**Kick-off memo: five-fingered robot hand, right side**

University and company laboratories that study grasping already own robot arms. They want a hand of human layout that can pick up tools and household objects. They run it themselves and pay for every repair, so a technician with hand tools, a soldering iron and a bench press must be able to change worn parts.

What we need:

- Five digits with ten separately driven movements.
- 12 N at each fingertip and a 5 kg payload in the grasp.
- Full travel of any driven movement in 2 s under working load.
- At most 280 mm from mounting face to longest fingertip, and a palm no wider than 95 mm, thumb excluded.
- 830 g, including whatever adapts it to the arm.
- A held object stays held when the arm's emergency stop cuts the supply.
- Touch sensing on all five fingertips.

It must fit:

- The arm flange ISO 9409-1-50-4-M6, fitted with a 31.5 mm centring ring and a 6 mm dowel. Nothing of ours may sit on the arm's side of that flange.
- One four-pole M8 plug, rated 4 A, carrying 24 V and CAN. Continuous draw is 65 W with everything running.

It works indoors on dry benches, so sealing isn't required.

We plan 400 hands a year. Laboratories will pay about €10,000, so parts and assembly should stay under €4,500, tooling included from the first year.

We are a robotics maker with our own machine shop, electronics bench and assembly room. Casting, moulding, sheet metal, printing, gear cutting, heat treatment and plating are all available from regular suppliers.

## Design

**What 12 N and a dead supply ask of a finger**

I take fingers 15 mm wide, with segments of 33.5 and 26 mm and a 28.5 mm tip. Ten drives can't move every joint of a human-like hand, so each finger gets one bending drive and links carry the bend to its outer joints. This costs torque, because the tip moves further than the knuckle alone would move it. With the finger open, the pad's effective lever is 74 + 1.28 × 43 + 0.84 × 18 = 144 mm, so 12 N asks 1.73 N m at the knuckle.

The supply may vanish at any moment. A tendon on a pulley of 7 mm radius would pull 1.73 / 0.007 = 247 N and would need a brake on every axis. A single-start worm can hold by its own friction. With module 0.5 on a 6 mm pitch diameter it would need a flank friction of about 0.08, and polished, greased flanks have only about 0.1. Module 0.4 brings the lead angle down to 3.8° and the friction needed to cos 20° × 0.4 / 6 = 0.06. The price is efficiency, about 38%.

**Ten drives in one palm**

Four drives bend the fingers and three spread the index, ring and little fingers. The middle finger is the fixed reference, locked by a pin. The other three drives turn, swing and bend the thumb.

Motors inside the fingers would save palm room, but a knuckle's gear motor is 44 mm long and the first segment 33.5 mm. The motors therefore hang below the knuckles, four 12 mm cans at 19 mm pitch, and the palm comes out 85.5 mm wide.

**The knuckle drive**

A coreless motor with a 64:1 planetary head turns the worm against a 35-tooth sector. Motor torque at 0.62 A is 3.10 mN m. Times 64 × 35 × 0.73 × 0.38, that gives 1.93 N m against the 1.73 needed, at 46°/s. Peak torque is 2.51 N m.

That peak pushes the worm with 2.51 / 0.007 = 359 N. A 4 × 9 × 4 thrust ball bearing on the motor's face, with a static rating of 640 N, takes it. Two small ball bearings carry the worm's side loads. A shim picked at assembly sets the end play.

Worms are hardened tool steel. Sectors are case-hardened 16MnCr5 with throated teeth that wrap round the worm, because a 4 mm wide straight-cut tooth would touch it almost at a point. The same worm and tooth form serve eight of the ten drives.

**Spreading without a loose finger**

Each finger stands on a housing with trunnions 17 mm below the knuckle. A 12 N push on the open pad acts 94 mm above them. Carried in the 4 mm frame plate alone, that moment would pry with about 280 N over the plate's thickness. A rear bridge puts the two bronze bushes 19.7 mm apart, centre to centre, and the load falls to 57 N on each.

A sideways 12 N asks 1.1 N m of the spread drives, which give 1.53 N m or more. The index finger's spread worm lies across the palm. An in-line motor there would run into the ring finger's drive, so this one has a folded head with the motor beside the shaft.

**A thumb that crosses the palm**

A turntable runs in two thin-section 30 × 37 mm bearings and turns through 90°. With 12 N on the open thumb's pad it sees 12 N × 106 mm = 1.27 N m, and its drive gives 1.60 N m.

On the turntable a hinge swings the thumb through 90°. Its 25-tooth wheel runs in the open, where bronze could wear before the buried worm does. But bronze flanks would carry an estimated 740 MPa at rated torque, more than they bear for long, and a wheel worn through would let go of the load. So it is case-hardened steel like the sectors. Steel is stiffer and sees about 890 MPa, which hardened flanks bear. A sideways 12 N at 83 mm asks 1.0 N m of the 1.09 N m available.

The bending motor sits inside the thick first segment, between two shells, and links tie three joints together. The bend asks up to about 1.5 N m on its way. The drive gives 1.53 rated and 2.03 at peak, so there is next to no spare continuous torque.

**The load path to the arm**

One 7075 plate, 4 mm thick, locates every drive in the palm. Two ribs deepen it to 10 mm near the wrist. With 12 N on all four fingertips, the weakest section lies just above the ribs: 48 N × 163 mm on about 32 × 4 mm gives some 90 MPa. Four M3 screws hold the plate to the neck. The neck takes the tenon of a base disc that carries the flange's hole pattern, centring recess and dowel hole.

**What 400 hands a year allow**

Over twenty pieces are milled aluminium. Even at €8,000 a die, twenty dies would add €400 to each of the first 400 hands, so they are milled from solid. The shapes follow from that: open pockets, cutter radii in corners, and the palm's skin split into four covers that can be reached from both sides. Fingers, thumb and frame are 7075; front covers, neck, bridge and thumb housing are 6061.

The back covers and cuff are printed polyamide, less stiff than aluminium but about 55 g lighter. The front covers, 0.8 mm thick under the palm cushion, are aluminium to bear the grasp. Threads in polyamide wouldn't outlast many repairs, so the cuff's three screws all go into the lower front cover, and its ring clasps the foot of the back one. Its bore is turned after printing. Silicone wouldn't stay glued to polyamide, so the ribbed insert on the hand's back is rubber.

The coupling links are laser-cut hard 301 strip with reamed eyes. Only the silicone pads and the rubber insert need moulds, and those are simple two-part ones. Motors, bearings, dowel pins, touch arrays and screws are bought.

**Leads past moving joints**

Each touch array of 6 × 12 cells sends a thin lead down a 2.1 mm side slot, close to the hinge axes so that its length hardly changes. The thumb's leads loop under the swing hinge and pass through the turntable and a grommet in its wheel. Two driver boards stand behind the frame with five motor channels each, and the main board lies in the wrist. A finger motor's leads are bedded in silicone on its encoder cap, so that spreading flexes a free loop and not the solder joints.

**Putting it together and taking it apart**

Fingers are pinned up on the bench with their drives. Neck, main board and frame come first, then the spread drives and the thumb's base. The fingers follow, three of them pressing their keys into spread sectors, and then the bridge. The front covers, thumb, driver boards, back covers, cuff and base disc close the hand.

For repair, a finger comes out as a module once the cuff, the back covers, the palm cushion, the upper front cover and the bridge are off. The index, ring and little fingers must also be pressed out of their spread sectors. The swing wheel comes free once its shaft is pressed out and the thumb drawn aside, without opening the palm.

**Check against the brief**

- Ten driven movements: met.
- 12 N at each fingertip: met by calculation for the four fingers at peak current, 2.51 N m against 1.73, and the worm should then hold the force. At rated current only 0.20 N m is left for friction in the pins and links, which has to be worked out before release. For the thumb it is to be tested, because its bend has next to no reserve at rated torque.
- 5 kg payload: to be tested. Shared by four fingers it is 12.3 N each. An open fingertip reaches the thrust bearing's static rating at 640 N × 7 / 144 = 31 N. Uneven sharing and the wrist joint need a proof load.
- Full travel in 2 s: to be tested. The thumb swing is slowest, 90° at 46°/s, or about 1.95 s at rated torque, which leaves little for starting and stopping. Its gearhead is 135:1, because 140:1 would take 2.02 s.
- Length 280 mm: met, 250 mm at most.
- Palm 95 mm: met, 85.5 mm.
- Mass 830 g: missed. I estimate about 895 g, to be weighed. The neck is the next place to save. How much deeper it can be hollowed has to be worked out from the bending that it passes from the frame to the base disc, and the model doesn't have this yet. The whole neck weighs 46 g, so that won't make up 65 g. Can the buyer's arm carry the rest?
- Grip without supply: to be tested. Polished, greased flanks have a friction of about 0.1 against the 0.06 needed, and vibration may eat that margin. A creeping grasp would drop its load, so a loaded hand must be shaken with its supply cut. The thin teeth of module 0.4 need the proof load too. The turntable's wheel is bronze and takes only 1.60 / 0.016 = 100 N, but its straight-cut teeth touch the worm almost at a point. Worn through, they would let go of the load, so their wear must be measured in a long run.
- Touch on five tips: met.
- Flange and plug: met. The disc has four holes on a 50 mm circle, a 31.5 mm recess and a 6 mm dowel hole, and the plug carries 2.7 A of its 4 A.
- 65 W: not shown. 12 V × 5.1 A / 0.94 = 65 W leaves no margin, and the converters' efficiency of 0.94 must first be measured at full load. If it is lower, the controller must cap the motors' total current. Peaks reach about 82 W, or 3.4 A.
- Repair in the laboratory: to be tested by a trial strip. Changing a finger motor means soldering.
- €4,500: not costed. Suppliers' prices, machining and assembly hours and the moulds have to be added up before release. Milling without dies, the shared worm and cut links serve it.

Three weak spots stay open. The thumb's buried swing worm wears sooner against a steel wheel than it would against bronze, and the palm must be opened to change it, so its wear belongs in the long run too. There is no overload clutch, so a hard knock on an open finger goes into its worm bearing. Either a clutch is added, or the laboratories must agree to change bearings after a knock. The linked joints have no sensors of their own, and we must ask the laboratories whether angles worked out from the motor encoders will do.

design.py (build123d, millimetres) builds the pieces and their assembly, and ends with product, the parts list, where each made piece names the folder of its shop programs. Its other words: bodies: what moves as one, the first standing still; joins: how the copies of a body hold; joints: a tree, each at 0 in the pose drawn; loops: pins that close a linkage; couples: gears, screws, belts and cables; order: each copy with the way it comes from, and how far; show: about six seconds of the product at work; stands: false if it is held, hung or bolted down; mounted: what a wall, door or bench holds; part_of: the larger machine; yearly: how many are made in a year; spec: the ratings, loads, sizes and flows of such a product; drives: what moves each axis; tools: tool points with their payload; harnesses: wires and cables with their ends, holds and runs, cut to length. Part 1 of 3:

FILE: design.py
import cmath
import math
from collections import namedtuple
from functools import cache

from build123d import *
from build123d.topology import SkipClean


# ---- Standard holes ----
TAP_DRILL = {1.6: 1.25, 2: 1.6, 2.5: 2.05, 3: 2.5}
PITCH = {1.6: 0.35, 2: 0.4, 2.5: 0.45, 3: 0.5, 8: 0.5, 10: 1}
CLEAR = {1.6: 1.7, 2: 2.2, 2.5: 2.7, 3: 3.4}
THREAD_L = 4.8  # of blind M2 holes
SINK_D, SUNK_HEAD = 4.6, (3.8, 1.2)  # countersink for ISO 7046 M2; diameter and height of that head, whose cone would end 4.4 across
PIN, PIN_SEAT, PIN_EYE = 2.1, 2.08, 2.13  # hinge pin (an oversize dowel), the hole that grips it, and the eye that turns on it
PIN_SNUG, PIN_SLIP = 2.09, 2.11  # its seat in steel, and the hole that it only locates
AXLE, AXLE_EYE = 4, 4.03
BEARING_GRIP = 0.006  # a pressed journal is that much larger than its bearing's bore
BOND_GAP = 0.025  # play of a seat that is bonded with retaining compound
SHAFT_GRIP = 0.02  # of pressed shafts, and pins from 3 mm
LEAD_IN = 0.3  # chamfer where pieces are pushed together

# ---- Disc, neck and cuff ----
DISC_D, DISC_T = 62, 2.5
FLANGE_PCD, FLANGE_HOLE, FLANGE_SEAT = 50, 6.6, (10.7, 0.6)  # arm flange ISO 9409-1-50-4-M6; flat seats for ISO 7380 heads
FLANGE_CENTRE, FLANGE_DOWEL = (31.5, 1.5), (6, 45)  # H7 recess for that flange's centring ring, and H7 hole for its dowel, at that angle
NECK_Z, NECK_TOP, NECK_DEPTH = 5, 22.5, 30
NECK_FOOT_W, NECK_TOP_W = 43, 58
RIB_X, RIB_FOOT = (18.5, 21.5), 11
SOCKET_W, SOCKET_D, SOCKET_R, TENON_TOP, TENON_PLAY = 38, 21, 3.5, 11.5, 0.04
CROSS_SCREWS = [(-14.7, 8.4), (14.7, 8.4)]
DECK_Z, POST_TOP, POST_X, POST_Y = 25.5, 42, (18.5, 26.3), (-18, -10)
NECK_POCKETS = [(16, -13, 13, 14.5), (23.5, -8, 13, 14.5), (26, -8, 13, 20), (11, -28, 28, 23.5)]  # half width, y from and to, floor
POST_SCREWS = [(x, z) for x in (-22.8, 22.8) for z in (30, 37)]
INLET_Y, INLET_Z, INLET_THREAD, INLET_BOSS_HALF = 21.5, 13.7, 8, 5.5  # four-pole M8 panel plug, IEC 61076-2-104, with room for a 16 mm socket
INLET_BARREL = (7.2, 11)  # its potted barrel lines the hole
WRIST_D = 64
CUFF_D, CUFF_BORE, CUFF_Z = 69.5, 64.1, (22, 60)
CUFF_RELIEF = (67.1, 26, 50)  # diameter, from and to
CUFF_SCREW_Z, CUFF_SCREW_ANGLES = 53, range(210, 360, 60)  # all into the palm shell, as threads in the printed back shell wouldn't last

# ---- Palm: z, x from and to, y from and to, fullness (palm left, palm right, back) ----
PALM = [
    (30, -32, 32, -32, 32, 2, 2, 2),
    (62, -32, 32, -32, 32, 2, 2, 2),
    (68, -32.4, 33.6, -31, 31, 2.05, 2.3, 2.1),
    (74, -34, 38.6, -29.8, 29.6, 2.2, 3, 2.4),
    (82, -37.4, 42.3, -28.6, 28, 2.4, 4.5, 3),
    (94, -40.5, 43.2, -28, 26.5, 2.7, 5.5, 3.8),
    (106, -42, 43, -27.5, 25.5, 2.9, 5, 4.6),
    (116, -42.3, 42.4, -26, 25, 3.1, 4.4, 5.4),
    (126, -41.4, 41.6, -23, 25, 3.4, 4.4, 6),
    (136, -39.4, 40.6, -20.5, 25, 3.6, 5, 6),
    (146, -36.8, 39.4, -17.5, 23.5, 4, 5.5, 6),
    (156, -34, 37.5, -13, 21, 4, 5.5, 6),
]
WALL, WRIST_WALL, SHELL_FOOT = 1.5, 2.8, 47
SEAM_Y, SEAM_Z, SEAM_GAP = 1, 122.5, 0.2
RIM = [(-46, 141), (-28.5, 147, 12), (-19, 144.5, 3), (-9.5, 151, 9), (-1, 148.5, 3), (9.5, 156.5, 9), (19, 149, 3), (28.5, 151, 12), (46, 143)]
SIDE_SCREW_Z = (117.5, 126.5)
BACK_SCREW_Y = 6.5
WRIST_SCREW_Z = CUFF_Z[1]  # half under the cuff's rim
PALM_PAD = [(-19.5, 76.3), (-26.2, 78.1), (-30.5, 84.3), (-33.6, 94.5), (-35.1, 105.2), (-35.7, 115.6), (-35.3, 124.3), (-32.5, 131.5), (-25, 136),
            (-16, 139), (2.5, 142.7), (22, 143.5), (31, 140.5), (34, 132), (32.5, 122.5), (27, 119), (16.3, 118.6), (5.8, 115.5), (-2, 108.9),
            (-6.7, 100), (-9.3, 87.7), (-13, 79.6)]  # fmt: skip
BACK_INSERT = [(0, 104), (16, 102.5), (27, 98), (30, 89), (25, 80), (16, 80), (0, 82.5), (-16, 80), (-25, 80), (-30, 89), (-27, 98), (-16, 102.5)]
PAD_PROUD, PAD_SUNK, PAD_BORDER = 0.5, 0.7, 3
PAD_PLAY = 0.4  # room for the cutter's radius round a recess
RIB_PITCH, GROOVE_W, GROOVE_DEPTH = 1.8, 0.7, 0.4

# ---- Frame and boards ----
FRAME_T, FRAME_HALF, FRAME_LUG_R = 4, 39, 2.7
FRAME_RIB_X, FRAME_RIB_TOP = (24, 27), 70
ARCH_HALF, ARCH_TOP = 19, 39.5
FRAME_WINDOWS = [[(-15, 44), (15, 44), (15, 71), (-10, 76), (-15, 66)], [(-27, 89), (-22, 78), (-14, 82), (-14, 89), (-7, 89), (-7, 106), (-2, 112), (-2, 121), (-29, 118), (-29, 100)],
                 [(4, 115), (29, 115), (29, 125.5), (4, 125.5)]]  # fmt: skip
BRIDGE_WINDOWS = [(x - 7, x + 7, 118, 130, 3.5) for x in (-19, 0, 19)]
BRIDGE_Y, LEG_X, LEG_DEPTH, LEG_Z = (16.7, 19.7), 34.9, 12, (104, 114, 129)  # a leg's heel, where the arch begins, and its top
BRIDGE_FOOT_X = 36.9
BRIDGE_SCREWS = [(side * BRIDGE_FOOT_X, z) for side in (-1, 1) for z in (111.5, 122)]  # the fingers pry the bridge about its heels
BRIDGE_DOWELS, DOWEL_DEPTH = [(side * BRIDGE_FOOT_X, 107.5) for side in (-1, 1)], 4.5
BUSH_D, BUSH_L, BUSH_FLANGE_D, BUSH_FLANGE_T = 8, 3, 9.5, 0.45
BOARD_T = 1.2
MAIN_BOARD_Z = 27
MAIN_BOARD = [(-18, -23), (-12, -27), (12, -27), (18, -23), (18, 23), (12, 27), (-12, 27), (-18, 23)]
MAIN_BOARD_SCREWS = [(x, y) for x in (-14, 14) for y in (-20, 20)]
INLET_SOCKET_Y, BUS_SOCKET_X, BUS_SOCKET_Y = 7.5, 7.5, -11.5
BUS = [*["+12V"] * 4, *["GND"] * 5, "BUS_H", "BUS_L"]  # pins of 1 A each
RAILS = {1: "+12VA", 2: "+12VB"}  # what the main board feeds each bus with
SOCKET_EDGES, SOCKET_X = (44, 76), (-21, -7, 7, 21)
DRIVER_BOARD_SIDE = [(15, SOCKET_EDGES[0]), (16, 40), (22, 40), (22, 62), (28, 68), (28, SOCKET_EDGES[1])]
DRIVER_BOARD = [*DRIVER_BOARD_SIDE, *[(-x, z) for x, z in reversed(DRIVER_BOARD_SIDE)]]
DRIVER_BOARD_SCREWS = [(x, z) for x in (-19, 19) for z in (43.5, 64.5)]
SPACERS = (3, 5)
DRIVER_BOARD_Y = (SPACERS[0], sum(SPACERS) + BOARD_T)

# ---- Worm gearing: single start, right hand, lead angle 3.8 degrees, which locks itself ----
# The sectors and the swing wheel are throated, and the hard flanks are polished. The large turntable wheel is hobbed straight across
MODULE, PRESSURE_ANGLE, BACKLASH = 0.4, 20, 0.05
WORM_PITCH_D = 6
WORM_D, WORM_ROOT_D, WORM_NECK_D = WORM_PITCH_D + 2 * MODULE, WORM_PITCH_D - 2.5 * MODULE, 4.7
LEAD = math.pi * MODULE
HELIX = math.degrees(math.atan(MODULE / WORM_PITCH_D))
WORM_GROOVE = 0.27  # width at the root
SECTOR_TEETH, SWING_TEETH, TABLE_TEETH = 35, 25, 80
PROFILE_SHIFT = {SWING_TEETH: 0.5}  # thickens the roots of the small swing wheel
WHEEL_W, SWING_WHEEL_W = 4, 5
THROAT_ROOT_R, THROAT_TIP_R = WORM_D / 2 + MODULE / 4, 12  # how a throated wheel's roots and tips curve round its worm
SECTOR_HUB_R, KNUCKLE_FAN, SPREAD_FAN = 3.3, 13, 11  # a sector's hub, and how many teeth it has
SPREAD_HUB_R, SECTOR_ROOM_R = 4.3, 7.85
# A worm runs in two ball bearings that float in one bore. Gripping pushes it onto a thrust ball bearing on the motor's face,
# and opening pushes its domed tip onto a hard pad. With the worm in its bore, the depth from the motor's seat to the thrust bearing
# is gauged, and a dry shim that leaves 0.01 to 0.03 of end play is laid on it; it is changed by taking the motor off.
Worm = namedtuple("Worm", "thread shoulder")  # each side of the mesh point
WORM, SWING_WORM, TABLE_WORM = Worm(3.6, 4.65), Worm(2.9, 4), Worm(5, 11.5)
WORM_BEARING, THRUST_BEARING, TABLE_BEARING = (4, 8, 2), (4, 9, 4), (30, 37, 4)  # bore, outside, width
WORM_JOURNAL_D = WORM_BEARING[0] - 0.005  # the inner rings are bonded, which leaves the bearings their play
WORM_WASHER, THRUST_WASHER_T = (4.05, 5, 0.2), 1.2  # the washer keeps the thrust bearing off the foot bearing's outer ring
SHIM, END_PLAY, PAD_GLUE = (5, 8.95, 0.3), 0.02, 0.03
DOME_R, DOME_RISE, THRUST_PAD_D, THRUST_PAD_T, END_WALL = 12, 0.1, 6, 0.8, 0.9
BORE_RUN_OUT = 0.3  # beyond the head bearing
TOWER_R, TOWER_FRONT, TOWER_FOOT, TOWER_WINDOWS = 5, 5.2, -6.3, [(6.2, 5.9), (7.6, 4.75)]  # a window's depth and half length
# Gear motors: a finger's is screwed in by its nose; the others have a pilot and two screws, which also aim their leads
MOTOR_D, MOTOR_L, TABLE_MOTOR_L, SHORT_MOTOR_L, ENCODER = 12, 44, 41.5, 27.5, (9, 2.5)
NOSE_THREAD, NOSE_PILOT, NOSE_L, NOSE_RELIEF = 10, 2, 5.9, 0.4
MOTOR_PILOT_L, MOTOR_EARS, MOTOR_EAR_R, MOTOR_EAR_T, MOTOR_THREAD_L = 0.6, [(-7.6, 0), (7.6, 0)], 1.65, 1.2, 4.2
MOTOR_TAP_L = 4.4  # of the blind holes for those screws
FOLDED_HEAD, FOLDED_MOTOR, FOLDED_EARS = (12.4, 21.6, 8), (10.3, 10, 16), [(-4.6, 4.6), (4.6, -4.6)]  # spur head; offset, diameter and length of the motor beside the shaft
SHAFT_D, SHAFT_FLAT, SHAFT_L, SHAFT_GAP = 2.5, 0.85, 3.8, 0.25
WORM_PILOT = (-0.2, 2, SHAFT_L + 3)  # offset, diameter and depth of the hole that leads the broach and takes its chips
DRIVE_Y = -10.3  # plane of the spread and turntable worms

# ---- Fingers. In a segment x is the hinge axis, y points to the back and z to the tip ----
KNUCKLE_Y = -1
# x, knuckle height, lean, range of the lean, bend of the first segment, place of the spread worm
FINGERS = {
    "middle": (9.5, 162, 0, None, 67, None),
    "index": (28.5, 157, 1.5, (0, 12), 65, 90),
    "ring": (-9.5, 157, -1.5, (-12, 0), 68, 26),
    "little": (-28.5, 153, -3.5, (-15, 0), 64, 21),
}
KNUCKLE_RANGE = (-9, 69)
FINGER_HALF, TONGUE_HALF, SLOT_W = 7.5, 3.5, 2.1
FIRST_L, MIDDLE_L = 33.5, 26
LINK_T, LINK_EYE_R = 1.9, 2
KNUCKLE_HALF, KNUCKLE_HEAD, KNUCKLE_SCREW_L = FINGER_HALF + 0.05, (7, 0.7), 4  # half the knuckle pin; diameter and height of the screw head on each end
PIN_RING = (4.2, 0.4)  # diameter and depth of the spot face round the middle joint's pin
SPACER_L, JOINT_SPACER, KNUCKLE_SPACER = 2, (2.2, 4), (4.1, 5.6)
# Crossed links: anchor, length of the segment crossed, pin on the next segment, and both angles with the finger open
FIRST_LINK = ((-6.5, -1), FIRST_L, (2.9, -5.1), KNUCKLE_RANGE[0], 0)
SECOND_LINK = ((2.5, 3.6), MIDDLE_L, (-6.5, 0), 0, -13)
SECTOR_ANGLE, DRIVE_PIN, SECTOR_TAIL_R = -30, (0.7, 4.2), 2.05  # the sector drives by a pin in its tail, clear of the teeth
EAR_R, TONGUE_R, TIP_EAR_R, TIP_TONGUE_R = 6.3, 8, 4.2, 4.1
# z, half width, y from and to, fullness (pad, back)
FIRST = [(-5, 7.5, -9, 11.6, 4, 5), (12, 7.5, -9, 11.4, 4, 5), (41, 7.5, -8.6, 9.4, 4, 5)]
MIDDLE = [(-9, 7.5, -8, 10.6, 4, 5), (2, 7.5, -8.2, 9.7, 4, 5), (31, 7.5, -8.6, 5.5, 4, 5)]
TIP = [(-5, 7.5, -9.6, 6.3, 3.5, 5), (2, 7.5, -10, 6, 3.5, 5), (8, 7.4, -10, 5.6, 3, 4.6), (15, 7, -9, 4.9, 2.6, 4.2), (21, 6.3, -7, 4.1, 2.4, 3.8),
       (25, 5.2, -4.9, 3.3, 2.3, 3.2), (27.4, 3.5, -2.9, 2.3, 2.2, 2.6), (28.5, 1, -0.9, 0.6, 2, 2)]  # fmt: skip
FIRST_PAD, MIDDLE_PAD = (-5, 12, 24), (-4.3, 9.5, 20)  # seat, from, to
LUG_ROOM = (MIDDLE_L, TONGUE_HALF, 10)
MIDDLE_POCKET, THUMB_POCKET = (2.5, 10.3, 17, 5), (3.5, 19.8, 26, 6)  # under the pads: half width, from, to, floor
COLLAR_W = 1.5  # the end joint's collar covers that much of each side slot
TIP_SEAT = [(-11, 4), (-3.6, 10.5), (-1.2, 30)]
TOUCH_W, TOUCH_L, TOUCH_T = 7.2, 14.4, 0.9  # array of 6 x 12 cells
TRUNNION_D, TRUNNION_Z, TRUNNION_PLAY, TRUNNION_KEY = 6, -17, (0.04, 0.06), (5.9, 4)  # play in front and behind; the key's diameter and flats
HOUSING_Y, HOUSING_HALF, HOUSING_BOTTOM, KEY_L = (1.5, 17.2), 7, -21.5, 3.5
LEAD_REBATE_X, LOCK_PIN = 4.2, (-5, -12.6)
SECTOR_POCKET_HALF, SECTOR_POCKET_END = 3.4, 4.8  # in the fork's floor, which stays thick on both sides to carry the cheeks
SPREAD_SECTOR_ANGLE, SPREAD_MOTOR_ANGLE = 55, -55
BLOCK_SCREWS, BLOCK_PEGS, PEG_D, PEG_L = [(2.4, -8.7), (4.4, 5.4)], (-8, 4), 3, 2.5
BLOCK_R, BLOCK_FOOT_R, BLOCK_FLOOR = 4.8, 5.2, -2.4

# ---- Thumb ----
TABLE_AT, TABLE_D = (17.3, 94), 39
TABLE_LAND = [(19, -26.8), (22.4, -26.8, 1.5), (23.9, -25.2), (23.9, -22), (19, -22)]  # raised rim of the palm over the turntable: radius, y
TABLE_RIDGE, TABLE_BLEND_R = (-0.9, 2, 13.5), 4  # over the hinge: middle, half width and foot; a cutter passes beside it
TABLE_TOP, TABLE_FLOOR, TABLE_NOTCH, TABLE_BACK = -37.6, -26.8, -25.4, -23.8
TABLE_BEARING_Y = (-23.3, -18.3)
TABLE_SEAT_D, TABLE_PILOT_L = TABLE_BEARING[1] + BOND_GAP, 1.5
BEARING_SPACER = (30.05, 32.4, 1)  # bore, outside, length
SPIGOT_END = TABLE_BEARING_Y[1] + TABLE_BEARING[2] - TABLE_PILOT_L
TABLE_SCREWS = [(2.3, 11), (-11, 0), (7.5, -8.8)]
TABLE_WHEEL_RECESS, TABLE_WHEEL_HUB_D = (28, 4.5), 30.6
SWING_TILT, SWING_MOTOR_ANGLE = 30, -35  # the swing worm lies aslant, so that its head bearing is inside the turntable
STOP_R, STOP_ANGLE, STOP_PIN = 12, 190, (3, 10)  # the turntable's stop pin in the frame
STOP_LOBE = (13, 2.5, 19.5)  # in the wheel: distance from the axis, radius, and angle beyond the range
TABLE_LEAD_HOLE = (0, -10.5, 2.75)
GROMMET, GROMMET_LIP = (2.4, 4.2, 3), (5.4, 0.8)  # bore, groove and its length; a lip's diameter and length
THUMB_HOUSING_SCREWS = [(32.7, 110.8), (30, 75.5), (-9.5, 84)]
HINGE_X, HINGE_Y, LUG_R, LUG_EYE = -1, -33.8, 3.8, 5.6
LUG_CREASE = (3.3, 0.85)  # the hollow behind the lugs' barrels: how far its centre lies beside and before the hinge, and its radius
LUG_Z, BRACKET_HALF, WHEEL_POCKET_X = (2.6, 8.6), 12, 6.1
# The swing shaft is stepped, so that each round journal passes under the flat of the seat before it
LOWER_SEAT, WHEEL_SEAT, UPPER_SEAT = (5.2, 2.15), (4.2, 1.55), (3, 1)  # diameter and flat in the lower ear, the wheel and the upper ear
SWING_GRIP, SWING_HEAD, SWING_POINT = 0.012, (6, 0.6), (1.8, 0.6)  # diameter and length of the shaft's head and of its point
SWING_PLAY, SWING_BUSH_L, EAR_Z = 0.07, LUG_Z[1] - LUG_Z[0], LUG_Z[1] + 0.05
ROLL_RANGE, SWING, SWING_RANGE = (-25, 65), 6, (0, 90)
ROOT_AT = (15, -4.5, -3.5)  # root pivot, from the middle of the swing hinge
ROOT_PIN, ROOT_EYE, ROOT_RANGE = 3, 3.03, (53, 80)
THUMB_HALF, THUMB_TONGUE_HALF = 8.5, 4.5
THUMB_FIRST_L, THUMB_MIDDLE_L = 46.5, 39
THUMB_SECTOR_ANGLE, THUMB_WORM_TILT, THUMB_WORM_X, THUMB_LINK_X = -44, -10, 1, -3
THUMB_DRIVE_PIN, THUMB_LINK_PIN = (0, 4.25), (3, -2.9)
THUMB_FIRST_LINK = ((-6.8, -5.9), THUMB_FIRST_L, THUMB_LINK_PIN, ROOT_RANGE[0], -5)
THUMB_SECOND_LINK = ((4.6, 4.3), THUMB_MIDDLE_L, (-5.9, -0.2), -5, -18.5)
HUB_D, HUB_T, HUB_RECESS_D, HUB_WEB, HUB_HALF = 16, 2.6, 7, 0.8, THUMB_HALF + 0.05
DIMPLE_D, DIMPLE_DEPTH, HUB_DIMPLE, THUMB_DIMPLE = 1, 0.6, (4.6, -3), (6.2, 22.8)
THUMB_FIRST = [(-5.6, 7, -3.4, 0.6, 3, 3), (-4.6, 9.3, -4.8, 2.8, 4, 4), (-1.6, 10.4, -7.2, 6.2, 5, 5), (4.6, 10.9, -12, 10.8, 5, 5), (10, 11.2, -16.2, 13, 5, 5),
               (16, 11.4, -18.6, 14.7, 5, 5), (28, 11.5, -16.1, 17, 5, 5), (44.5, 11.5, -12, 18.3, 5, 5), (54, 10.6, -6, 18.2, 5, 5),
               (57.3, 9.4, -2, 16.8, 5, 5), (58.6, 7.5, 1, 14, 4, 4)]  # fmt: skip
THUMB_MIDDLE = [(-7, 8.5, -7.5, 10.6, 4, 5), (7, 8.5, -8.3, 10.2, 4, 5), (12, 8.5, -10, 9.8, 4, 5), (32, 8.5, -12, 7.9, 4, 5), (44, 8.5, -12, 7, 4, 5)]
THUMB_TIP = [(-9, 8.5, -12, 7.8, 4, 5), (3, 8.5, -12.7, 6.6, 3.6, 5), (10.5, 8.4, -13, 4.9, 3, 4.6), (18, 7.9, -11.7, 3.4, 2.6, 4.2), (25.5, 6.3, -8.3, 2, 2.4, 3.4),
             (29.3, 4, -5.2, 0.8, 2.2, 2.6), (30.8, 1, -2.4, -0.8, 2, 2)]  # fmt: skip
THUMB_MIDDLE_PAD = (-4, 19, 31.3, 1.7)  # seat, from, to, and the radius of its lower corner
COLUMN_ROOM = (2.9, 11.8, 3.2)  # from, to, floor
THUMB_LUG_ROOM = (THUMB_MIDDLE_L, THUMB_TONGUE_HALF, 12)
THUMB_TIP_SEAT = [(-13.5, 2), (-4.8, 10.5), (-2.8, 32)]
THUMB_LUG_HOLE = (-8.8, -3.4)
THUMB_PAD, THUMB_PAD_T = [(-24, 19), (-10, 7.5, 4), (-4.3, 15, 8), (0.5, 33.5, 7), (-9, 40.5, 6), (-24, 45)], 1.2
THUMB_SCREWS = [(-3.1, 5.8), (3.7, 4.1), (15.8, 36.3)]
THUMB_SCREW_SEATS = (9, 9, 5)
LEAD_CLAMP, LEAD_SQUEEZE = (6.6, 9.2, 13), 0.6
LEAD_WAY, LEAD_WAY_W, LEAD_WAY_DEPTH = [(3.8, -3), (8, 6)], 3.2, 7  # the braided lead's way between the root's boss and the back wall
THUMB_KEY, THUMB_PEG = (7, 1.7), ((1, -12.5, 2), 1)  # width and height of the keys, and the pegs, that seat the drive in the shells


# ---- Sketches and features ----
def turn(point, angle):
    """A point of a sketch, turned about the sketch's origin."""
    p = complex(*point) * cmath.rect(1, math.radians(angle))
    return (p.real, p.imag)


def outline(*corners):
    """A polygon; a third number rounds that corner."""
    points = [c[:2] for c in corners]
    if sum(a[0] * b[1] - a[1] * b[0] for a, b in zip(points, points[1:] + points[:1])) < 0:
        points.reverse()
    with BuildSketch() as sketch:
        Polygon(*points, align=None)
        for u, v, radius in (c for c in corners if len(c) == 3):
            fillet(sketch.vertices().sort_by_distance((u, v, 0))[0], radius)
    return sketch.sketch


def box(u0, u1, v0, v1, radius=0):
    return outline(*[(u, v, radius) if radius else (u, v) for u, v in ((u0, v0), (u1, v0), (u1, v1), (u0, v1))])


def disc(u, v, radius):
    with BuildSketch() as sketch:
        with Locations((u, v)):
            Circle(radius)
    return sketch.sketch


def belt(*wheels):
    """The outline of a belt led anticlockwise round circles (u, v, radius); a negative radius is a hollow."""
    runs = []
    for (u0, v0, r0), (u1, v1, r1) in zip(wheels, wheels[1:] + wheels[:1]):
        a, b = complex(u0, v0), complex(u1, v1)
        out = cmath.rect(1, cmath.phase(b - a) - math.acos((r0 - r1) / abs(b - a)))
        runs.append([Vector(p.real, p.imag) for p in (a + r0 * out, b + r1 * out)])
    with BuildSketch() as sketch:
        with BuildLine():
            for (start, end), (onward, _) in zip(runs, runs[1:] + runs[:1]):
                Line(start, end)
                if (onward - end).length > 1e-6:
                    TangentArc(end, onward, tangent=end - start)
        make_face()
    return sketch.sketch


def patch(points, inset=0):
    """A smooth closed outline through points that run either way round."""
    spots = [Vector(p) for p in points]
    inward = [(b - a).normalized().rotate(Axis.Z, 90) for a, b in zip(spots[-1:] + spots, spots[1:] + spots[:1])]
    way = math.copysign(1, sum(a.cross(b).Z for a, b in zip(spots, spots[1:] + spots[:1])))
    with BuildSketch() as sketch:
        with BuildLine():
            Spline(*[p + n * inset * way for p, n in zip(spots, inward)], periodic=True)
        make_face()
    return sketch.sketch


def flatted(diameter, flat):
    """A round section with one flat, that far from the axis."""
    with BuildSketch() as sketch:
        Circle(diameter / 2)
        with Locations((flat + diameter / 2, 0)):
            Rectangle(diameter, diameter, mode=Mode.SUBTRACT)
    return sketch.sketch


def boss(axis, sketch, start, end, mode=Mode.ADD):
    """Extrudes a sketch between two coordinates. Sketches are drawn in (y, z) for X, (x, z) for Y and (x, y) for Z."""
    start, end = sorted((start, end))
    plane = {"X": Plane.YZ.offset(start), "Y": Plane.XZ.offset(-start), "Z": Plane.XY.offset(start)}[axis]
    return extrude(plane * sketch, amount=end - start, dir=getattr(Axis, axis).direction, mode=mode)


def cut(axis, sketch, start=-200, end=200):
    boss(axis, sketch, start, end, Mode.SUBTRACT)


def trim(axis, sketch, start=-200, end=200):
    boss(axis, sketch, start, end, Mode.INTERSECT)


def drill(axis, centres, diameter, start=-200, end=200):
    for centre in centres:
        cut(axis, disc(*centre, diameter / 2), start, end)


def tap_blind(axis, centres, size, mouth, end):
    """Tapped holes, drilled three pitches deeper than their thread."""
    drill(axis, centres, size, mouth, end)
    drill(axis, centres, TAP_DRILL[size], mouth, end + math.copysign(3 * PITCH[size], end - mouth))


def spin(*profile, mode=Mode.ADD):
    """Revolves (radius, z) corners about z."""
    revolve(Plane.XZ * outline(*profile), Axis.Z, mode=mode)


def countersink(places, depth, hole=CLEAR[2], sink=SINK_D):
    for place in places:
        with Locations(place * Pos(0, 0, 1)):
            CounterSinkHole(hole / 2, sink / 2 + 1, depth + 1, 90)


def lead_in(places, diameter):
    """Chamfers the mouths of holes."""
    for place in places:
        with Locations(place * Pos(0, 0, -2 * LEAD_IN)):
            Cone(diameter / 2 - LEAD_IN, diameter / 2 + LEAD_IN, 2 * LEAD_IN, align=(Align.CENTER, Align.CENTER, Align.MIN), mode=Mode.SUBTRACT)


def facing(point, way):
    """The place of a screw, pin or hole whose z points that way."""
    return Plane(origin=point, z_dir=way).location


# ---- Sculpted bodies ----
def even_rows(rows, count):
    """Rows at even steps, on curves that pass through the given ones and never overshoot them."""
    steps = [math.hypot(b[0] - a[0], max(abs(v - u) for u, v in zip(a[1:5], b[1:5]))) for a, b in zip(rows, rows[1:])]
    rates = [[(v - u) / h for u, v in zip(a, b)] for a, b, h in zip(rows, rows[1:], steps)]
    slopes = [rates[0], *([2 * p * q / (p + q) if p * q > 0 else 0 for p, q in zip(a, b)] for a, b in zip(rates, rates[1:])), rates[-1]]
    for i in range(count):
        s, k = i * sum(steps) / (count - 1), 0
        while k < len(steps) - 1 and s > steps[k]:
            s, k = s - steps[k], k + 1
        t, h = s / steps[k], steps[k]
        weights = ((1 + 2 * t) * (1 - t) ** 2, t * t * (3 - 2 * t), t * (1 - t) ** 2 * h, t * t * (t - 1) * h)
        yield [sum(w * v for w, v in zip(weights, values)) for values in zip(rows[k], rows[k + 1], slopes[k], slopes[k + 1])]


def section(z, x0, x1, y0, y1, front_left, front_right, back):
    """An outline across z; a fullness of 2 is an ellipse and 6 nearly square."""
    points, count = [], 32
    for k in range(count):
        u, v = turn((0, 1), 45 + 360 * k / count)
        n = back if v > 0 else front_left if u < 0 else front_right
        r = (abs(u) ** n + abs(v) ** n) ** (-1 / n)
        points.append(Vector((x0 + x1 + (x1 - x0) * r * u) / 2, (y0 + y1 + (y1 - y0) * r * v) / 2, z))
    return Wire([Edge.make_spline(points, periodic=True, parameters=list(range(count + 1)))])


def lofted(rows, insets, count):
    """A smooth solid through the rows, each drawn in by its inset."""
    drawn = []
    for k, (row, inset) in enumerate(zip(rows, insets)):
        a, b = rows[max(k - 1, 0)], rows[min(k + 1, len(rows) - 1)]
        lean = [0 if row[i] in (a[i], b[i]) else min(abs(b[i] - a[i]) / (b[0] - a[0]), 1) for i in range(1, 5)]
        drawn.append((row[0], *(v + way * inset * math.hypot(1, s) for v, s, way in zip(row[1:5], lean, (1, -1, 1, -1))), *row[5:]))
    return Solid.make_loft([section(*row) for row in even_rows(drawn, count)])


@cache
def palm_body(inset=0, wrist_inset=None):
    return lofted(PALM, [wrist_inset if wrist_inset and k < 2 else inset for k in range(len(PALM))], 34)


def full_rows(rows):
    return [(z, -half, half, y0, y1, pad, pad, back) for z, half, y0, y1, pad, back in rows]


def limb_body(rows, inset=0):
    return lofted(full_rows(rows), [inset] * len(rows), 2 * len(rows))


def rib_heights(start, end):
    return [start + k * RIB_PITCH for k in range(int((end - start) / RIB_PITCH) + 1)]


def ribbed_limb(rows, zone, start, end):
    """The part of a limb's body that lies in a zone of its side view, grooved across."""
    fine = list(even_rows(full_rows(rows), 600))
    floors = [min(fine, key=lambda row: abs(row[0] - z))[1:] for z in rib_heights(start, end)]
    grooves = []
    for z, (x0, x1, y0, y1, *fullness) in zip(rib_heights(start - GROOVE_W / 2, end), floors):
        floor = section(z, x0 + GROOVE_DEPTH, x1 - GROOVE_DEPTH, y0 + GROOVE_DEPTH, y1 - GROOVE_DEPTH, *fullness).edge().trim(0.04, 0.71)
        around = Wire.make_polygon([floor @ 1, (20, y1, z), (20, -25, z), (-20, -25, z), (-20, y1, z), floor @ 0], close=False)
        grooves.append(Solid.extrude(Face(Wire([floor, *around.edges()])), (0, 0, GROOVE_W)))
    with BuildPart() as pad:
        add(limb_body(rows))
        trim("X", zone)
        add(grooves, mode=Mode.SUBTRACT)
    return pad.part


# ---- Linkage and gearing ----
def link_length(linkage):
    anchor, length, pin, first, second = linkage
    return abs(complex(*turn((0, length), first)) + complex(*turn(pin, first + second)) - complex(*anchor))


def follow(linkage, angle):
    """For a segment at that angle: the bend of the next joint, and the direction of the link."""
    anchor, length, pin = linkage[:3]
    back, arm = complex(*turn(anchor, -angle)) - 1j * length, complex(*pin)
    corner = math.acos((abs(arm) ** 2 + abs(back) ** 2 - link_length(linkage) ** 2) / (2 * abs(arm) * abs(back)))
    end = cmath.rect(abs(arm), cmath.phase(back) + math.copysign(corner, pin[0]))
    return math.degrees(cmath.phase(end / arm)), angle + math.degrees(cmath.phase(end - back))


def pitch_radius(teeth):
    return MODULE * teeth / 2


def centres(teeth):
    return pitch_radius(teeth) + PROFILE_SHIFT.get(teeth, 0) * MODULE + WORM_PITCH_D / 2


def tooth_outline(teeth):
    """Involute teeth, one of them centred on +x."""
    pitch = pitch_radius(teeth)
    base, root, tip = pitch * math.cos(math.radians(PRESSURE_ANGLE)), pitch - 1.25 * MODULE, pitch + MODULE

    def flank(radius, side, tooth):
        rolls = [math.acos(min(base / r, 1)) for r in (pitch, radius)]
        half = (LEAD / 2 - BACKLASH) / (2 * pitch) + math.tan(rolls[0]) - rolls[0] - math.tan(rolls[1]) + rolls[1]
        return turn((radius, 0), 360 * tooth / teeth + side * math.degrees(half))

    with BuildLine() as tooth:
        ThreePointArc(*[flank(r, -1, 0) for r in (root, pitch, tip)])
        Line(flank(tip, -1, 0), flank(tip, 1, 0))
        ThreePointArc(*[flank(r, 1, 0) for r in (tip, pitch, root)])
        Line(flank(root, 1, 0), flank(root, -1, 1))
    return Wire([edge.rotate(Axis.Z, 360 * k / teeth) for k in range(teeth) for edge in tooth.edges()])


@cache
def worm_wheel(teeth, width):
    """A wheel about z whose teeth lean at the worm's lead angle."""
    twist = math.degrees(width / 2 * math.tan(math.radians(HELIX)) / pitch_radius(teeth))
    rim = tooth_outline(teeth)
    return Solid.make_loft([Pos(0, 0, side * width / 2) * Rot(0, 0, side * twist) * rim for side in (-1, 1)], ruled=True)


def tip_radius(teeth, z):
    """Of a throated wheel, that far from its mid-plane."""
    return centres(teeth) - WORM_PITCH_D / 2 + MODULE + THROAT_TIP_R - math.sqrt(THROAT_TIP_R**2 - z * z)


def gap_flank(teeth, z, count=6):
    """From root to tip, the flank that the worm's thread generates in the plane z, on the +y side of a tooth gap that lies on +x."""
    pitch, axis, reach = pitch_radius(teeth), centres(teeth), math.sqrt(THROAT_ROOT_R**2 - z * z)

    def swept(radius, share):
        depth = reach + share * (axis - radius - reach)
        half = (LEAD / 2 + BACKLASH) / 2 - (math.hypot(depth, z) - WORM_PITCH_D / 2) * math.tan(math.radians(PRESSURE_ANGLE))
        thread = half + LEAD * math.atan2(z, depth) / math.tau
        roll = math.acos(min((axis - depth) / radius, 1))
        return math.degrees(thread / pitch + abs(roll - radius * math.sin(roll) / pitch))

    radii = [axis - reach + (tip_radius(teeth, z) - axis + reach) * (k / count) ** 2 for k in range(count + 1)]
    return [turn((radius, 0), max(swept(radius, k / 80) for k in range(81))) for radius in radii]


@cache
def throated_wheel(teeth, width):
    """A wheel about z whose teeth wrap round the worm, and bear on it along lines; one is centred on +x."""
    sections = []
    for z in (width * k / 6 for k in range(-3, 4)):
        rising = [turn(p, -180 / teeth) for p in gap_flank(teeth, z)]
        falling = [turn((u, -v), 180 / teeth) for u, v in reversed(gap_flank(teeth, -z))]
        with BuildLine() as tooth:
            for flank, onward in ((rising, falling[0]), (falling, turn(rising[0], 360 / teeth))):
                add(Edge.make_spline([Vector(p) for p in flank], parameters=list(range(len(flank)))))
                Line(flank[-1], onward)
        sections.append(Pos(0, 0, z) * Wire([edge.rotate(Axis.Z, 360 * k / teeth) for k in range(teeth) for edge in tooth.edges()]))
    return Solid.make_loft(sections)


def wheel_lead(teeth):
    """How far a wheel's teeth advance in a whole turn."""
    return 2 * math.pi * pitch_radius(teeth) / math.tan(math.radians(HELIX))


def bearing_end(worm):
    return worm.shoulder + WORM_BEARING[2]


def worm_tip(worm):
    return bearing_end(worm) + DOME_RISE


def pad_floor(worm):
    return worm_tip(worm) + END_PLAY + THRUST_PAD_T + PAD_GLUE


def tower_top(worm):
    return pad_floor(worm) + END_WALL


def motor_face(worm):
    return -bearing_end(worm) - WORM_WASHER[2] - THRUST_BEARING[2] - SHIM[2]


def motor_seat(worm):
    return motor_face(worm) - MOTOR_PILOT_L


def worm_bores(worm, at, mouth, mode=Mode.SUBTRACT):
    """Seats along z for a worm's thrust bearing, its two ball bearings and its pad; the mesh point is at z = 0."""
    for diameter, end in ((THRUST_BEARING[1], -bearing_end(worm)), (WORM_BEARING[1], bearing_end(worm) + BORE_RUN_OUT), (THRUST_PAD_D, pad_floor(worm))):
        boss("Z", disc(*at, diameter / 2), mouth, end, mode)


def ears_at(at, angle=0, ears=MOTOR_EARS):
    """Where a motor's two screws lie round its shaft."""
    return [(at[0] + u, at[1] + v) for u, v in (turn(ear, angle) for ear in ears)]


def motor_flange(grow=0):
    return disc(0, 0, MOTOR_D / 2 + grow) + belt(*[(*ear, MOTOR_EAR_R + grow) for ear in MOTOR_EARS])


# ---- Disc, neck and cuff ----
FLANGE_HOLES = [turn((FLANGE_PCD / 2, 0), angle) for angle in range(0, 360, 90)]
FLANGE_DOWEL_AT = turn((FLANGE_PCD / 2, 0), FLANGE_DOWEL[1])
CUFF_SCREWS = [Rot(0, 0, angle) * facing((CUFF_D / 2, 0, CUFF_SCREW_Z), (1, 0, 0)) for angle in CUFF_SCREW_ANGLES]


def socket_outline(play=0, shoulder=0):
    half_w, half_d = SOCKET_W / 2 - play, SOCKET_D / 2 - play + shoulder
    return box(-half_w, half_w, -half_d, half_d, SOCKET_R)


def make_base_disc():
    with BuildPart() as base:
        boss("Z", disc(0, 0, DISC_D / 2), 0, DISC_T)
        drill("Z", FLANGE_HOLES, FLANGE_HOLE)
        drill("Z", FLANGE_HOLES, FLANGE_SEAT[0], DISC_T - FLANGE_SEAT[1], DISC_T)
        drill("Z", [FLANGE_DOWEL_AT], FLANGE_DOWEL[0])
        boss("Z", socket_outline(TENON_PLAY, 3.5), DISC_T, NECK_Z)  # leaves room for the heads of the flange screws
        boss("Z", socket_outline(TENON_PLAY), NECK_Z, TENON_TOP)  # tenon
        cut("Z", box(-11, 11, -8, 8, SOCKET_R))
        drill("Z", [(0, 0)], FLANGE_CENTRE[0], 0, FLANGE_CENTRE[1])
        drill("Y", CROSS_SCREWS, 3)
    return base.part


def make_neck():
    face = NECK_DEPTH / 2
    with BuildPart() as neck:
        boss("Y", outline((-NECK_TOP_W / 2, NECK_TOP), (-NECK_FOOT_W / 2, NECK_Z, 3), (NECK_FOOT_W / 2, NECK_Z, 3), (NECK_TOP_W / 2, NECK_TOP)), -face, face)
        boss("X", outline((-face, RIB_FOOT), (face, RIB_FOOT), (face + 8, NECK_TOP), (-face - 8, NECK_TOP)), -RIB_X[1], RIB_X[1])
        for side in (-1, 1):
            cut("Z", box(-RIB_X[0], RIB_X[0], side * face, side * 40, 2.5))  # round corners beside the ribs
        trim("Z", disc(0, 0, WRIST_D / 2))
        flank = [(2 * INLET_BOSS_HALF, 0), (2 * INLET_BOSS_HALF, face), (INLET_BOSS_HALF, face, SOCKET_R), (INLET_BOSS_HALF, INLET_Y)]
        boss("Z", outline(*flank, *[(-x, *rest) for x, *rest in reversed(flank)]), INLET_Z - INLET_BOSS_HALF, NECK_TOP)
        boss("Z", disc(0, 0, WRIST_D / 2), NECK_TOP, DECK_Z)  # the deck centres the cuff
        for side in (-1, 1):
            inner, outer = (side * x for x in POST_X)
            boss("Z", outline((inner, POST_Y[0], 5.2), (outer, POST_Y[0]), (outer, POST_Y[1]), (inner, POST_Y[1])), DECK_Z, POST_TOP)
        for x, y in MAIN_BOARD_SCREWS:
            boss("Z", disc(x, y, 2), DECK_Z, MAIN_BOARD_Z)
        cut("Z", socket_outline())
        for half, front, back, floor in NECK_POCKETS:
            cut("Z", box(-half, half, front, back, SOCKET_R), floor, DECK_Z)
        drill("Z", MAIN_BOARD_SCREWS, 2)
        drill("Y", POST_SCREWS, 3)
        drill("Y", CROSS_SCREWS, CLEAR[3])
        drill("Y", [(0, INLET_Z)], INLET_THREAD - PITCH[INLET_THREAD], 0, INLET_Y)
        drill("Y", [(0, INLET_Z)], INLET_THREAD, INLET_Y - 6, INLET_Y)
    return neck.part


def make_cuff():
    low, high = CUFF_Z
    with BuildPart() as cuff:
        spin((CUFF_BORE / 2, low), (CUFF_D / 2, low, 1.5), (CUFF_D / 2, high, 1.5), (CUFF_BORE / 2 + 0.5, high), (CUFF_BORE / 2, high - 0.5))
        drill("Z", [(0, 0)], *CUFF_RELIEF)
        countersink(CUFF_SCREWS, 4)
    return cuff.part


# ---- Shells and their pads ----
def side_screws(y, z):
    """The two screws that hold a shell at that height, sunk to its flanks."""
    row = min(even_rows(PALM, 221), key=lambda r: abs(r[0] - z))
    return [facing((round(x - side * 0.2, 1), y, z), (side, 0, 0)) for x, side in ((row[1], -1), (row[2], 1))]


SHELL_SCREWS = {
    "Palm shell": side_screws(-FRAME_T / 2, SIDE_SCREW_Z[0]) + side_screws(-FRAME_T / 2, WRIST_SCREW_Z),
    "Palm crown": side_screws(-FRAME_T / 2, SIDE_SCREW_Z[1]),
    "Back shell": side_screws(BACK_SCREW_Y, SIDE_SCREW_Z[0]),
    "Back crown": side_screws(BACK_SCREW_Y, SIDE_SCREW_Z[1]),
}
WRIST_LAND = WRIST_D / 2 - WRIST_WALL - 0.7


def pad_zone(points, side, inset=0):
    with BuildPart() as zone:
        boss("Y", patch(points, inset), side * 8, side * 40)
    return zone.part


@cache
def palm_wall():
    """The whole skin of the palm, from which the four shells are cut. Flat lands inside bear on the frame."""
    with BuildPart() as room:
        add(palm_body(WALL, WRIST_WALL))
        lands = [(WRIST_LAND, 40), (WRIST_LAND, WRIST_SCREW_Z + 2.5), (FRAME_HALF, 72), (46, 78), (46, 98), (FRAME_HALF, 113), (FRAME_HALF, 160)]
        trim("Y", outline(*lands, *[(-x, z) for x, z in reversed(lands)]))
    with BuildPart() as wall:
        add(palm_body())
        trim("Y", outline((-46, SHELL_FOOT), *RIM, (46, SHELL_FOOT)))
        add(room.part, mode=Mode.SUBTRACT)
        for name, side in (("little", -1), ("index", 1)):  # the outer fingers spread through these notches
            cut("X", box(-11, 16.5, FINGERS[name][1] + TRUNNION_Z + 1, 170, 4), side * 30, side * 50)
    return wall.part


def shell_quarter(name, side, upper):
    y, z = SEAM_Y + side * SEAM_GAP / 2, SEAM_Z + (SEAM_GAP if upper else -SEAM_GAP) / 2
    wall = palm_wall()
    with SkipClean(), BuildPart() as shell:
        add(wall)
        trim("X", box(y, side * 50, z, 170 if upper else 40))
        countersink(SHELL_SCREWS[name], 5)
        if side < 0 or not upper:
            add(pad_zone(PALM_PAD if side < 0 else BACK_INSERT, side, -PAD_PLAY).cut(palm_body(PAD_SUNK)), mode=Mode.SUBTRACT)
        if side < 0 and not upper:
            with Locations(*CUFF_SCREWS):
                Hole(1, 8)
    return shell.part


def turntable_land():
    """Where the palm falls away over the turntable, a rim stays level with it; it fades out toward the thumb."""
    with BuildPart() as land:
        revolve(outline(*TABLE_LAND), Axis.Y)
        trim("Z", outline((-30, -30), (-30, -20), (26, -20), (-2, -30)), 0, 30)
    return (Pos(TABLE_AT[0], 0, TABLE_AT[1]) * land.part).cut(palm_body(PAD_SUNK))


def make_palm_shell():
    with BuildPart() as shell:
        add(shell_quarter("Palm shell", -1, False))
        add(turntable_land())
        drill("Y", [TABLE_AT], TABLE_D + 1, -40, -20)
        drill("Y", [TABLE_AT], TABLE_D + 2.6, TABLE_BEARING_Y[0] - 0.2, 0)  # room for the thumb housing
    return shell.part


def make_palm_crown():
    return shell_quarter("Palm crown", -1, True)


def make_back_shell():
    return shell_quarter("Back shell", 1, False)


def make_back_crown():
    return shell_quarter("Back crown", 1, True)


def shell_pad_face(points, side):
    """A shell's pad with its ribs and smooth border, still solid toward the inside."""
    heights = [z for _, z in points]
    with BuildPart() as grooves:
        with Locations(*[(0, 0, z) for z in rib_heights(min(heights) + PAD_BORDER + 1, max(heights) - PAD_BORDER - 1)]):
            Box(100, 100, GROOVE_W)
        add(pad_zone(points, side, PAD_BORDER), mode=Mode.INTERSECT)
        add(palm_body(GROOVE_DEPTH - PAD_PROUD), mode=Mode.SUBTRACT)
    return (pad_zone(points, side) & palm_body(-PAD_PROUD)).cut(grooves.part)


def make_palm_pad():
    with BuildPart() as pad:
        add(shell_pad_face(PALM_PAD, -1))
        add(palm_body(PAD_SUNK), mode=Mode.SUBTRACT)
    return pad.part


def make_back_insert():
    with BuildPart() as pad:
        add(shell_pad_face(BACK_INSERT, 1))
        add(palm_body(PAD_SUNK), mode=Mode.SUBTRACT)
    return pad.part


# ---- Frame ----
TRUNNIONS = {name: (x, z + TRUNNION_Z) for name, (x, z, *_) in FINGERS.items()}
SPREADING = [name for name, finger in FINGERS.items() if finger[3]]
STOP_PIN_AT = tuple(a + b for a, b in zip(TABLE_AT, turn((STOP_R, 0), STOP_ANGLE)))
LOCK_PIN_AT = (FINGERS["middle"][0] + LOCK_PIN[0], FINGERS["middle"][1] + LOCK_PIN[1])


def spread_mesh(name):
    """A mesh has its wheel about x, its worm on +y and its motor toward -z."""
    x, z = TRUNNIONS[name]
    return Pos(x, DRIVE_Y, z) * Rot(0, FINGERS[name][5], 0) * Rot(0, 0, -90)


BLOCK_SCREW_PLACES = [spread_mesh(name) * facing((DRIVE_Y, y, z), (-1, 0, 0)) for name in SPREADING for y, z in BLOCK_SCREWS]
BLOCK_PEG_PLACES = [spread_mesh(name) * facing((DRIVE_Y + FRAME_T, centres(SECTOR_TEETH), z), (1, 0, 0)) for name in SPREADING for z in BLOCK_PEGS]


def on_frame(places):
    return [(place.position.X, place.position.Z) for place in places]


def crest():
    """The upper edge of frame and bridge, round the two outer trunnions."""
    return belt((-32, 130, 1), (32, 130, 1), (*TRUNNIONS["index"], 5.6), (*TRUNNIONS["little"], 5.6))

def make_frame():
    right = [(WRIST_LAND, DECK_Z), (WRIST_LAND, 67, 8), (FRAME_HALF, 80, 8), (FRAME_HALF, 129), (36.5, 133), (36.5, 137, 2), (33, 141)]
    left = [(-33, 133), (-FRAME_HALF, 129), (-FRAME_HALF, 101, 8), (-33, 80, 8), (-WRIST_LAND, 68, 8), (-WRIST_LAND, DECK_Z)]
    inner, outer = FRAME_RIB_X
    rib = [(ARCH_HALF, DECK_Z), (outer, DECK_Z), (outer, FRAME_RIB_TOP, 1.4), (inner, FRAME_RIB_TOP, 1.4), (inner, POST_TOP - 1, 3.5), (ARCH_HALF, POST_TOP - 1)]
    with BuildPart() as frame:
        boss("Y", outline(*right, *left), -FRAME_T, 0)
        for side in (-1, 1):  # ribs bring the bending of the palm down to the neck's posts
            boss("Y", outline(*[(side * x, *rest) for x, *rest in rib]), POST_Y[1], -FRAME_T)
        boss("Y", crest(), -FRAME_T, 0)
        for at in TRUNNIONS.values():
            boss("Y", disc(*at, 5.8), -FRAME_T, 0)
        boss("Y", belt((*LOCK_PIN_AT, 2.3), (-0.9, 147.4, -2), (*on_frame(BLOCK_SCREW_PLACES)[3], FRAME_LUG_R), (LOCK_PIN_AT[0], 140, 5)), -FRAME_T, 0)
        for at in on_frame(BLOCK_SCREW_PLACES):
            boss("Y", disc(*at, FRAME_LUG_R), -FRAME_T, 0)
        cut("Y", box(-ARCH_HALF, ARCH_HALF, 0, ARCH_TOP, 5))
        free = Pos(*TABLE_AT) * Rot(0, 0, STOP_ANGLE) * (disc(0, 0, 16.2) & box(-20, STOP_R - 4, -20, 20))
        cut("Y", free)  # the swing motor and the thumb's leads turn in here
        drill("Y", [STOP_PIN_AT], STOP_PIN[0] - SHAFT_GRIP)
        for window in FRAME_WINDOWS:
            cut("Y", outline(*[(x, z, 3.5) for x, z in window]))
        drill("Y", TRUNNIONS.values(), BUSH_D)
        drill("Y", [LOCK_PIN_AT, *BRIDGE_DOWELS], PIN_SEAT)
        drill("Y", on_frame(BLOCK_PEG_PLACES), PEG_D)
        drill("Y", POST_SCREWS, CLEAR[3])
        drill("Y", THUMB_HOUSING_SCREWS, CLEAR[2])
        drill("Y", BRIDGE_SCREWS + DRIVER_BOARD_SCREWS, 2)
        countersink(BLOCK_SCREW_PLACES, FRAME_T)
        for side in (-1, 1):
            tap_blind("X", [(-FRAME_T / 2, z) for z in SIDE_SCREW_Z], 2, side * FRAME_HALF, side * (FRAME_HALF - THREAD_L))
            tap_blind("X", [(-FRAME_T / 2, WRIST_SCREW_Z)], 2, side * WRIST_LAND, side * (WRIST_LAND - THREAD_L))
    return frame.part


def make_bridge():
    (inner, outer), (heel, spring, top) = BRIDGE_Y, LEG_Z
    with BuildPart() as bridge:
        arch = [(FRAME_HALF, 0), (FRAME_HALF, LEG_DEPTH), (LEG_X - 0.4, outer, 2)]
        boss("Z", outline(*arch, *[(-x, *rest) for x, *rest in reversed(arch)]), heel, top)
        cut("X", box(LEG_DEPTH, 30, heel, spring))
        for x, z in BRIDGE_SCREWS:
            cut("Y", belt((x, z, 2.2), (2 * x, z, 2.2)), LEG_DEPTH, outer)  # seats for the screws' heads
        cut("Z", outline((-LEG_X, -1), (LEG_X, -1), (LEG_X, inner, 5), (-LEG_X, inner, 5)))
        boss("Y", outline((-34.2, 128), (34.2, 128), (34.2, TRUNNIONS["index"][1]), (-34.2, TRUNNIONS["little"][1])), inner, outer)
        boss("Y", crest(), inner, outer)
        for at in TRUNNIONS.values():
            boss("Y", disc(*at, 5.8), inner, outer)
        drill("Y", TRUNNIONS.values(), BUSH_D)
        for window in BRIDGE_WINDOWS:
            cut("Y", box(*window))
        drill("Y", BRIDGE_SCREWS, CLEAR[2])
        drill("Y", BRIDGE_DOWELS, PIN_SLIP, 0, DOWEL_DEPTH)
        drill("X", [(BACK_SCREW_Y, z) for z in SIDE_SCREW_Z], 2)
    return bridge.part


def bush_profile():
    seat, flange = BUSH_D / 2 + 0.015, BUSH_FLANGE_D / 2
    return [(seat - 0.2, BUSH_L), (seat, BUSH_L - 0.3), (seat, 0), (flange, 0), (flange, -BUSH_FLANGE_T)]


def make_trunnion_bush():
    with BuildPart() as bush:
        spin((TRUNNION_D / 2, BUSH_L), *bush_profile(), (TRUNNION_D / 2 + LEAD_IN, -BUSH_FLANGE_T), (TRUNNION_D / 2, LEAD_IN - BUSH_FLANGE_T))
    return bush.part


def spread_block(ears):
    """Two pegs in the frame set the worm's centre distance and take its thrust; the screws only hold the block down."""
    axis, seat, top, base = centres(SECTOR_TEETH), motor_seat(WORM), tower_top(WORM), DRIVE_Y + FRAME_T
    low, high = BLOCK_SCREWS
    with BuildPart() as block:
        for radius, end in ((BLOCK_R, top), (BLOCK_FOOT_R, TOWER_FOOT + 0.5)):
            boss("Z", belt((0, axis, radius), (base, axis + radius, 0), (base, axis - radius, 0)), seat, end)
        boss("Z", belt(*[(*ear, MOTOR_EAR_R) for ear in ears]), seat, seat + MOTOR_THREAD_L)
        boss("X", outline((axis, seat), (axis, top), (high[0] - 1.6, top, 2), (low[0] - 2.4, seat, 2)), base, BLOCK_FLOOR)
        cut("X", disc(0, 0, SECTOR_ROOM_R), BLOCK_FLOOR, 10)
        cut("X", disc(0, 0, BUSH_D / 2))
        cut("X", outline((axis + 2.6, top), (axis + 6, top), (axis + 6, top - 2.6)), BLOCK_FLOOR, 10)  # passes the next finger's sector
        cut("X", outline((axis + 3.2, top), (axis + 6, top), (axis + 6, top - 2.6)))
        for z in BLOCK_PEGS:
            boss("X", disc(axis, z, PEG_D / 2 - 0.005), base - PEG_L, base)
        chamfer(block.edges().group_by(Axis.X)[0], LEAD_IN)
        worm_bores(WORM, (0, axis), seat)
        drill("Z", ears, 1.6, seat, seat + MOTOR_THREAD_L + 0.7)
        drill("X", BLOCK_SCREWS, 2, base, BLOCK_FLOOR)
    return block.part


SPREAD_EARS, INDEX_EARS = ears_at((0, centres(SECTOR_TEETH)), SPREAD_MOTOR_ANGLE), ears_at((0, centres(SECTOR_TEETH)), 0, FOLDED_EARS)


def make_spread_block():
    return spread_block(SPREAD_EARS)


def make_index_block():
    return spread_block(INDEX_EARS)


# ---- Worms and wheels ----
def worm_head(worm):
    """The profile of the head journal's end: its lead-in, and three points of the dome."""
    journal, tip = WORM_JOURNAL_D / 2, worm_tip(worm)
    dome = [(r, tip - DOME_R + math.sqrt(DOME_R**2 - r**2)) for r in (journal - 0.15, journal / 2, 0)]
    return [(journal, dome[0][1] - 0.15), *dome]


def worm_shaft(sizes):
    journal, neck, crest_r = WORM_JOURNAL_D / 2, WORM_NECK_D / 2, WORM_D / 2
    low, start, end = motor_face(sizes) + SHAFT_GAP, -sizes.thread, sizes.thread
    half = [(crest_r, end), (neck, end), (neck, sizes.shoulder), (journal, sizes.shoulder)]
    corner, *dome = worm_head(sizes)
    with BuildSketch() as profile:
        with BuildLine():
            Polyline(dome[-1], (0, low), (journal - 0.2, low), (journal, low + 0.2), *[(r, -z) for r, z in reversed(half)], *half, corner, dome[0])
            ThreePointArc(*dome)
        make_face()
    flare = (crest_r + 0.1 - WORM_ROOT_D / 2) * math.tan(math.radians(PRESSURE_ANGLE)) + WORM_GROOVE / 2
    gap = outline((WORM_ROOT_D / 2, -WORM_GROOVE / 2), (crest_r + 0.1, -flare), (crest_r + 0.1, flare), (WORM_ROOT_D / 2, WORM_GROOVE / 2))
    with BuildPart() as groove:
        sweep(Plane.XZ * gap, Edge.make_helix(LEAD, LEAD, WORM_PITCH_D / 2), is_frenet=True)
    with BuildPart() as worm:
        revolve(Plane.XZ * profile.sketch, Axis.Z)
        for k in range(math.floor((start - flare) / LEAD), math.ceil((end + flare) / LEAD)):
            add(Pos(0, 0, k * LEAD) * groove.part, mode=Mode.SUBTRACT)
        cut("Z", flatted(SHAFT_D, SHAFT_FLAT), low, low + SHAFT_L)  # takes the motor's flatted shaft
        drill("Z", [(WORM_PILOT[0], 0)], WORM_PILOT[1], low, low + WORM_PILOT[2])
    return worm.part


def make_worm():
    return worm_shaft(WORM)


def make_swing_worm():
    return worm_shaft(SWING_WORM)


def make_turntable_worm():
    return worm_shaft(TABLE_WORM)


def make_thrust_pad():
    with BuildPart() as pad:
        boss("Z", disc(0, 0, (THRUST_PAD_D - 2 * BOND_GAP) / 2), 0, THRUST_PAD_T)
    return pad.part


def fan(teeth):
    """The corners round a fan of teeth that ends in a tooth gap on each side."""
    root, half_angle = pitch_radius(SECTOR_TEETH) - 1.25 * MODULE - 0.1, 180 * teeth / SECTOR_TEETH
    return [turn((r, 0), side * half_angle) for r, side in ((root, -1), (14, -1), (14, 0), (14, 1), (root, 1))]


def trunnion_key(grip=0):
    """A round with two flats, which lie along x."""
    diameter, flats = (size + grip for size in TRUNNION_KEY)
    return disc(0, 0, diameter / 2) & box(-diameter, diameter, -flats / 2, flats / 2)


KNUCKLE_TAIL, THUMB_TAIL, THUMB_LINK_EYE = turn(DRIVE_PIN, -SECTOR_ANGLE), turn(THUMB_DRIVE_PIN, -THUMB_SECTOR_ANGLE), turn(THUMB_LINK_PIN, -THUMB_SECTOR_ANGLE)


def sector_outline(pin):
    return belt((*pin, SECTOR_TAIL_R), (0, 0, SECTOR_HUB_R), *[(*corner, 0) for corner in fan(KNUCKLE_FAN)])


def bending_sector(pin, eyes=()):
    with BuildPart() as sector:
        add(throated_wheel(SECTOR_TEETH, WHEEL_W))
        trim("Z", sector_outline(pin))
        drill("Z", [(0, 0)], AXLE_EYE)
        drill("Z", [pin], PIN_SNUG)
        drill("Z", eyes, PIN_EYE)
    return sector.part


def make_knuckle_sector():
    return bending_sector(KNUCKLE_TAIL)


def make_thumb_sector():
    return bending_sector(THUMB_TAIL, [THUMB_LINK_EYE])


def spread_outline():
    corners = fan(SPREAD_FAN)
    waist = SECTOR_HUB_R * corners[-1][0] / corners[-1][1]
    return outline((waist, -SECTOR_HUB_R, 1.7), *corners[1:-1], (waist, SECTOR_HUB_R, 1.7), (-SPREAD_HUB_R, SECTOR_HUB_R, 2.5), (-SPREAD_HUB_R, -SECTOR_HUB_R, 2.5))


def make_spread_sector():
    with BuildPart() as sector:
        add(throated_wheel(SECTOR_TEETH, WHEEL_W))
        trim("Z", spread_outline())
        cut("Z", trunnion_key())
    return sector.part


def make_swing_wheel():
    with BuildPart() as wheel:
        add(throated_wheel(SWING_TEETH, SWING_WHEEL_W))
        cut("Z", flatted(*WHEEL_SEAT))
        lead_in([facing((0, 0, -SWING_WHEEL_W / 2), (0, 0, -1))], WHEEL_SEAT[0])
    return wheel.part


SWING_MESH = Pos(HINGE_X, HINGE_Y, 0) * Rot(0, 0, -SWING_TILT) * Plane((0, 0, 0), (0, 0, 1), (0, -1, 0)).location
TABLE_WHEEL_HUB = DRIVE_Y - SPIGOT_END


def wheel_hub_profile():
    pilot, shoulder = TABLE_BEARING[0] / 2 - 0.01, TABLE_WHEEL_HUB - TABLE_PILOT_L - BEARING_SPACER[2]
    return [(pilot - 0.3, TABLE_WHEEL_HUB), (pilot, TABLE_WHEEL_HUB - 0.3), (pilot, shoulder), (TABLE_WHEEL_HUB_D / 2, shoulder), (TABLE_WHEEL_HUB_D / 2, WHEEL_W / 2)]


def wheel_recess():
    """Its two lobes meet the stop pin just beyond the ends of the range."""
    distance, radius, beyond = STOP_LOBE
    with BuildSketch() as recess:
        Circle(TABLE_WHEEL_RECESS[0] / 2)
        with Locations(*[turn((distance, 0), STOP_ANGLE - end - math.copysign(beyond, end)) for end in ROLL_RANGE]):
            Circle(radius, mode=Mode.SUBTRACT)
        fillet([corner for corner in recess.vertices() if abs(corner.Y) > 0.1 and math.hypot(corner.X, corner.Y) > distance], 1.7)
    return recess.sketch
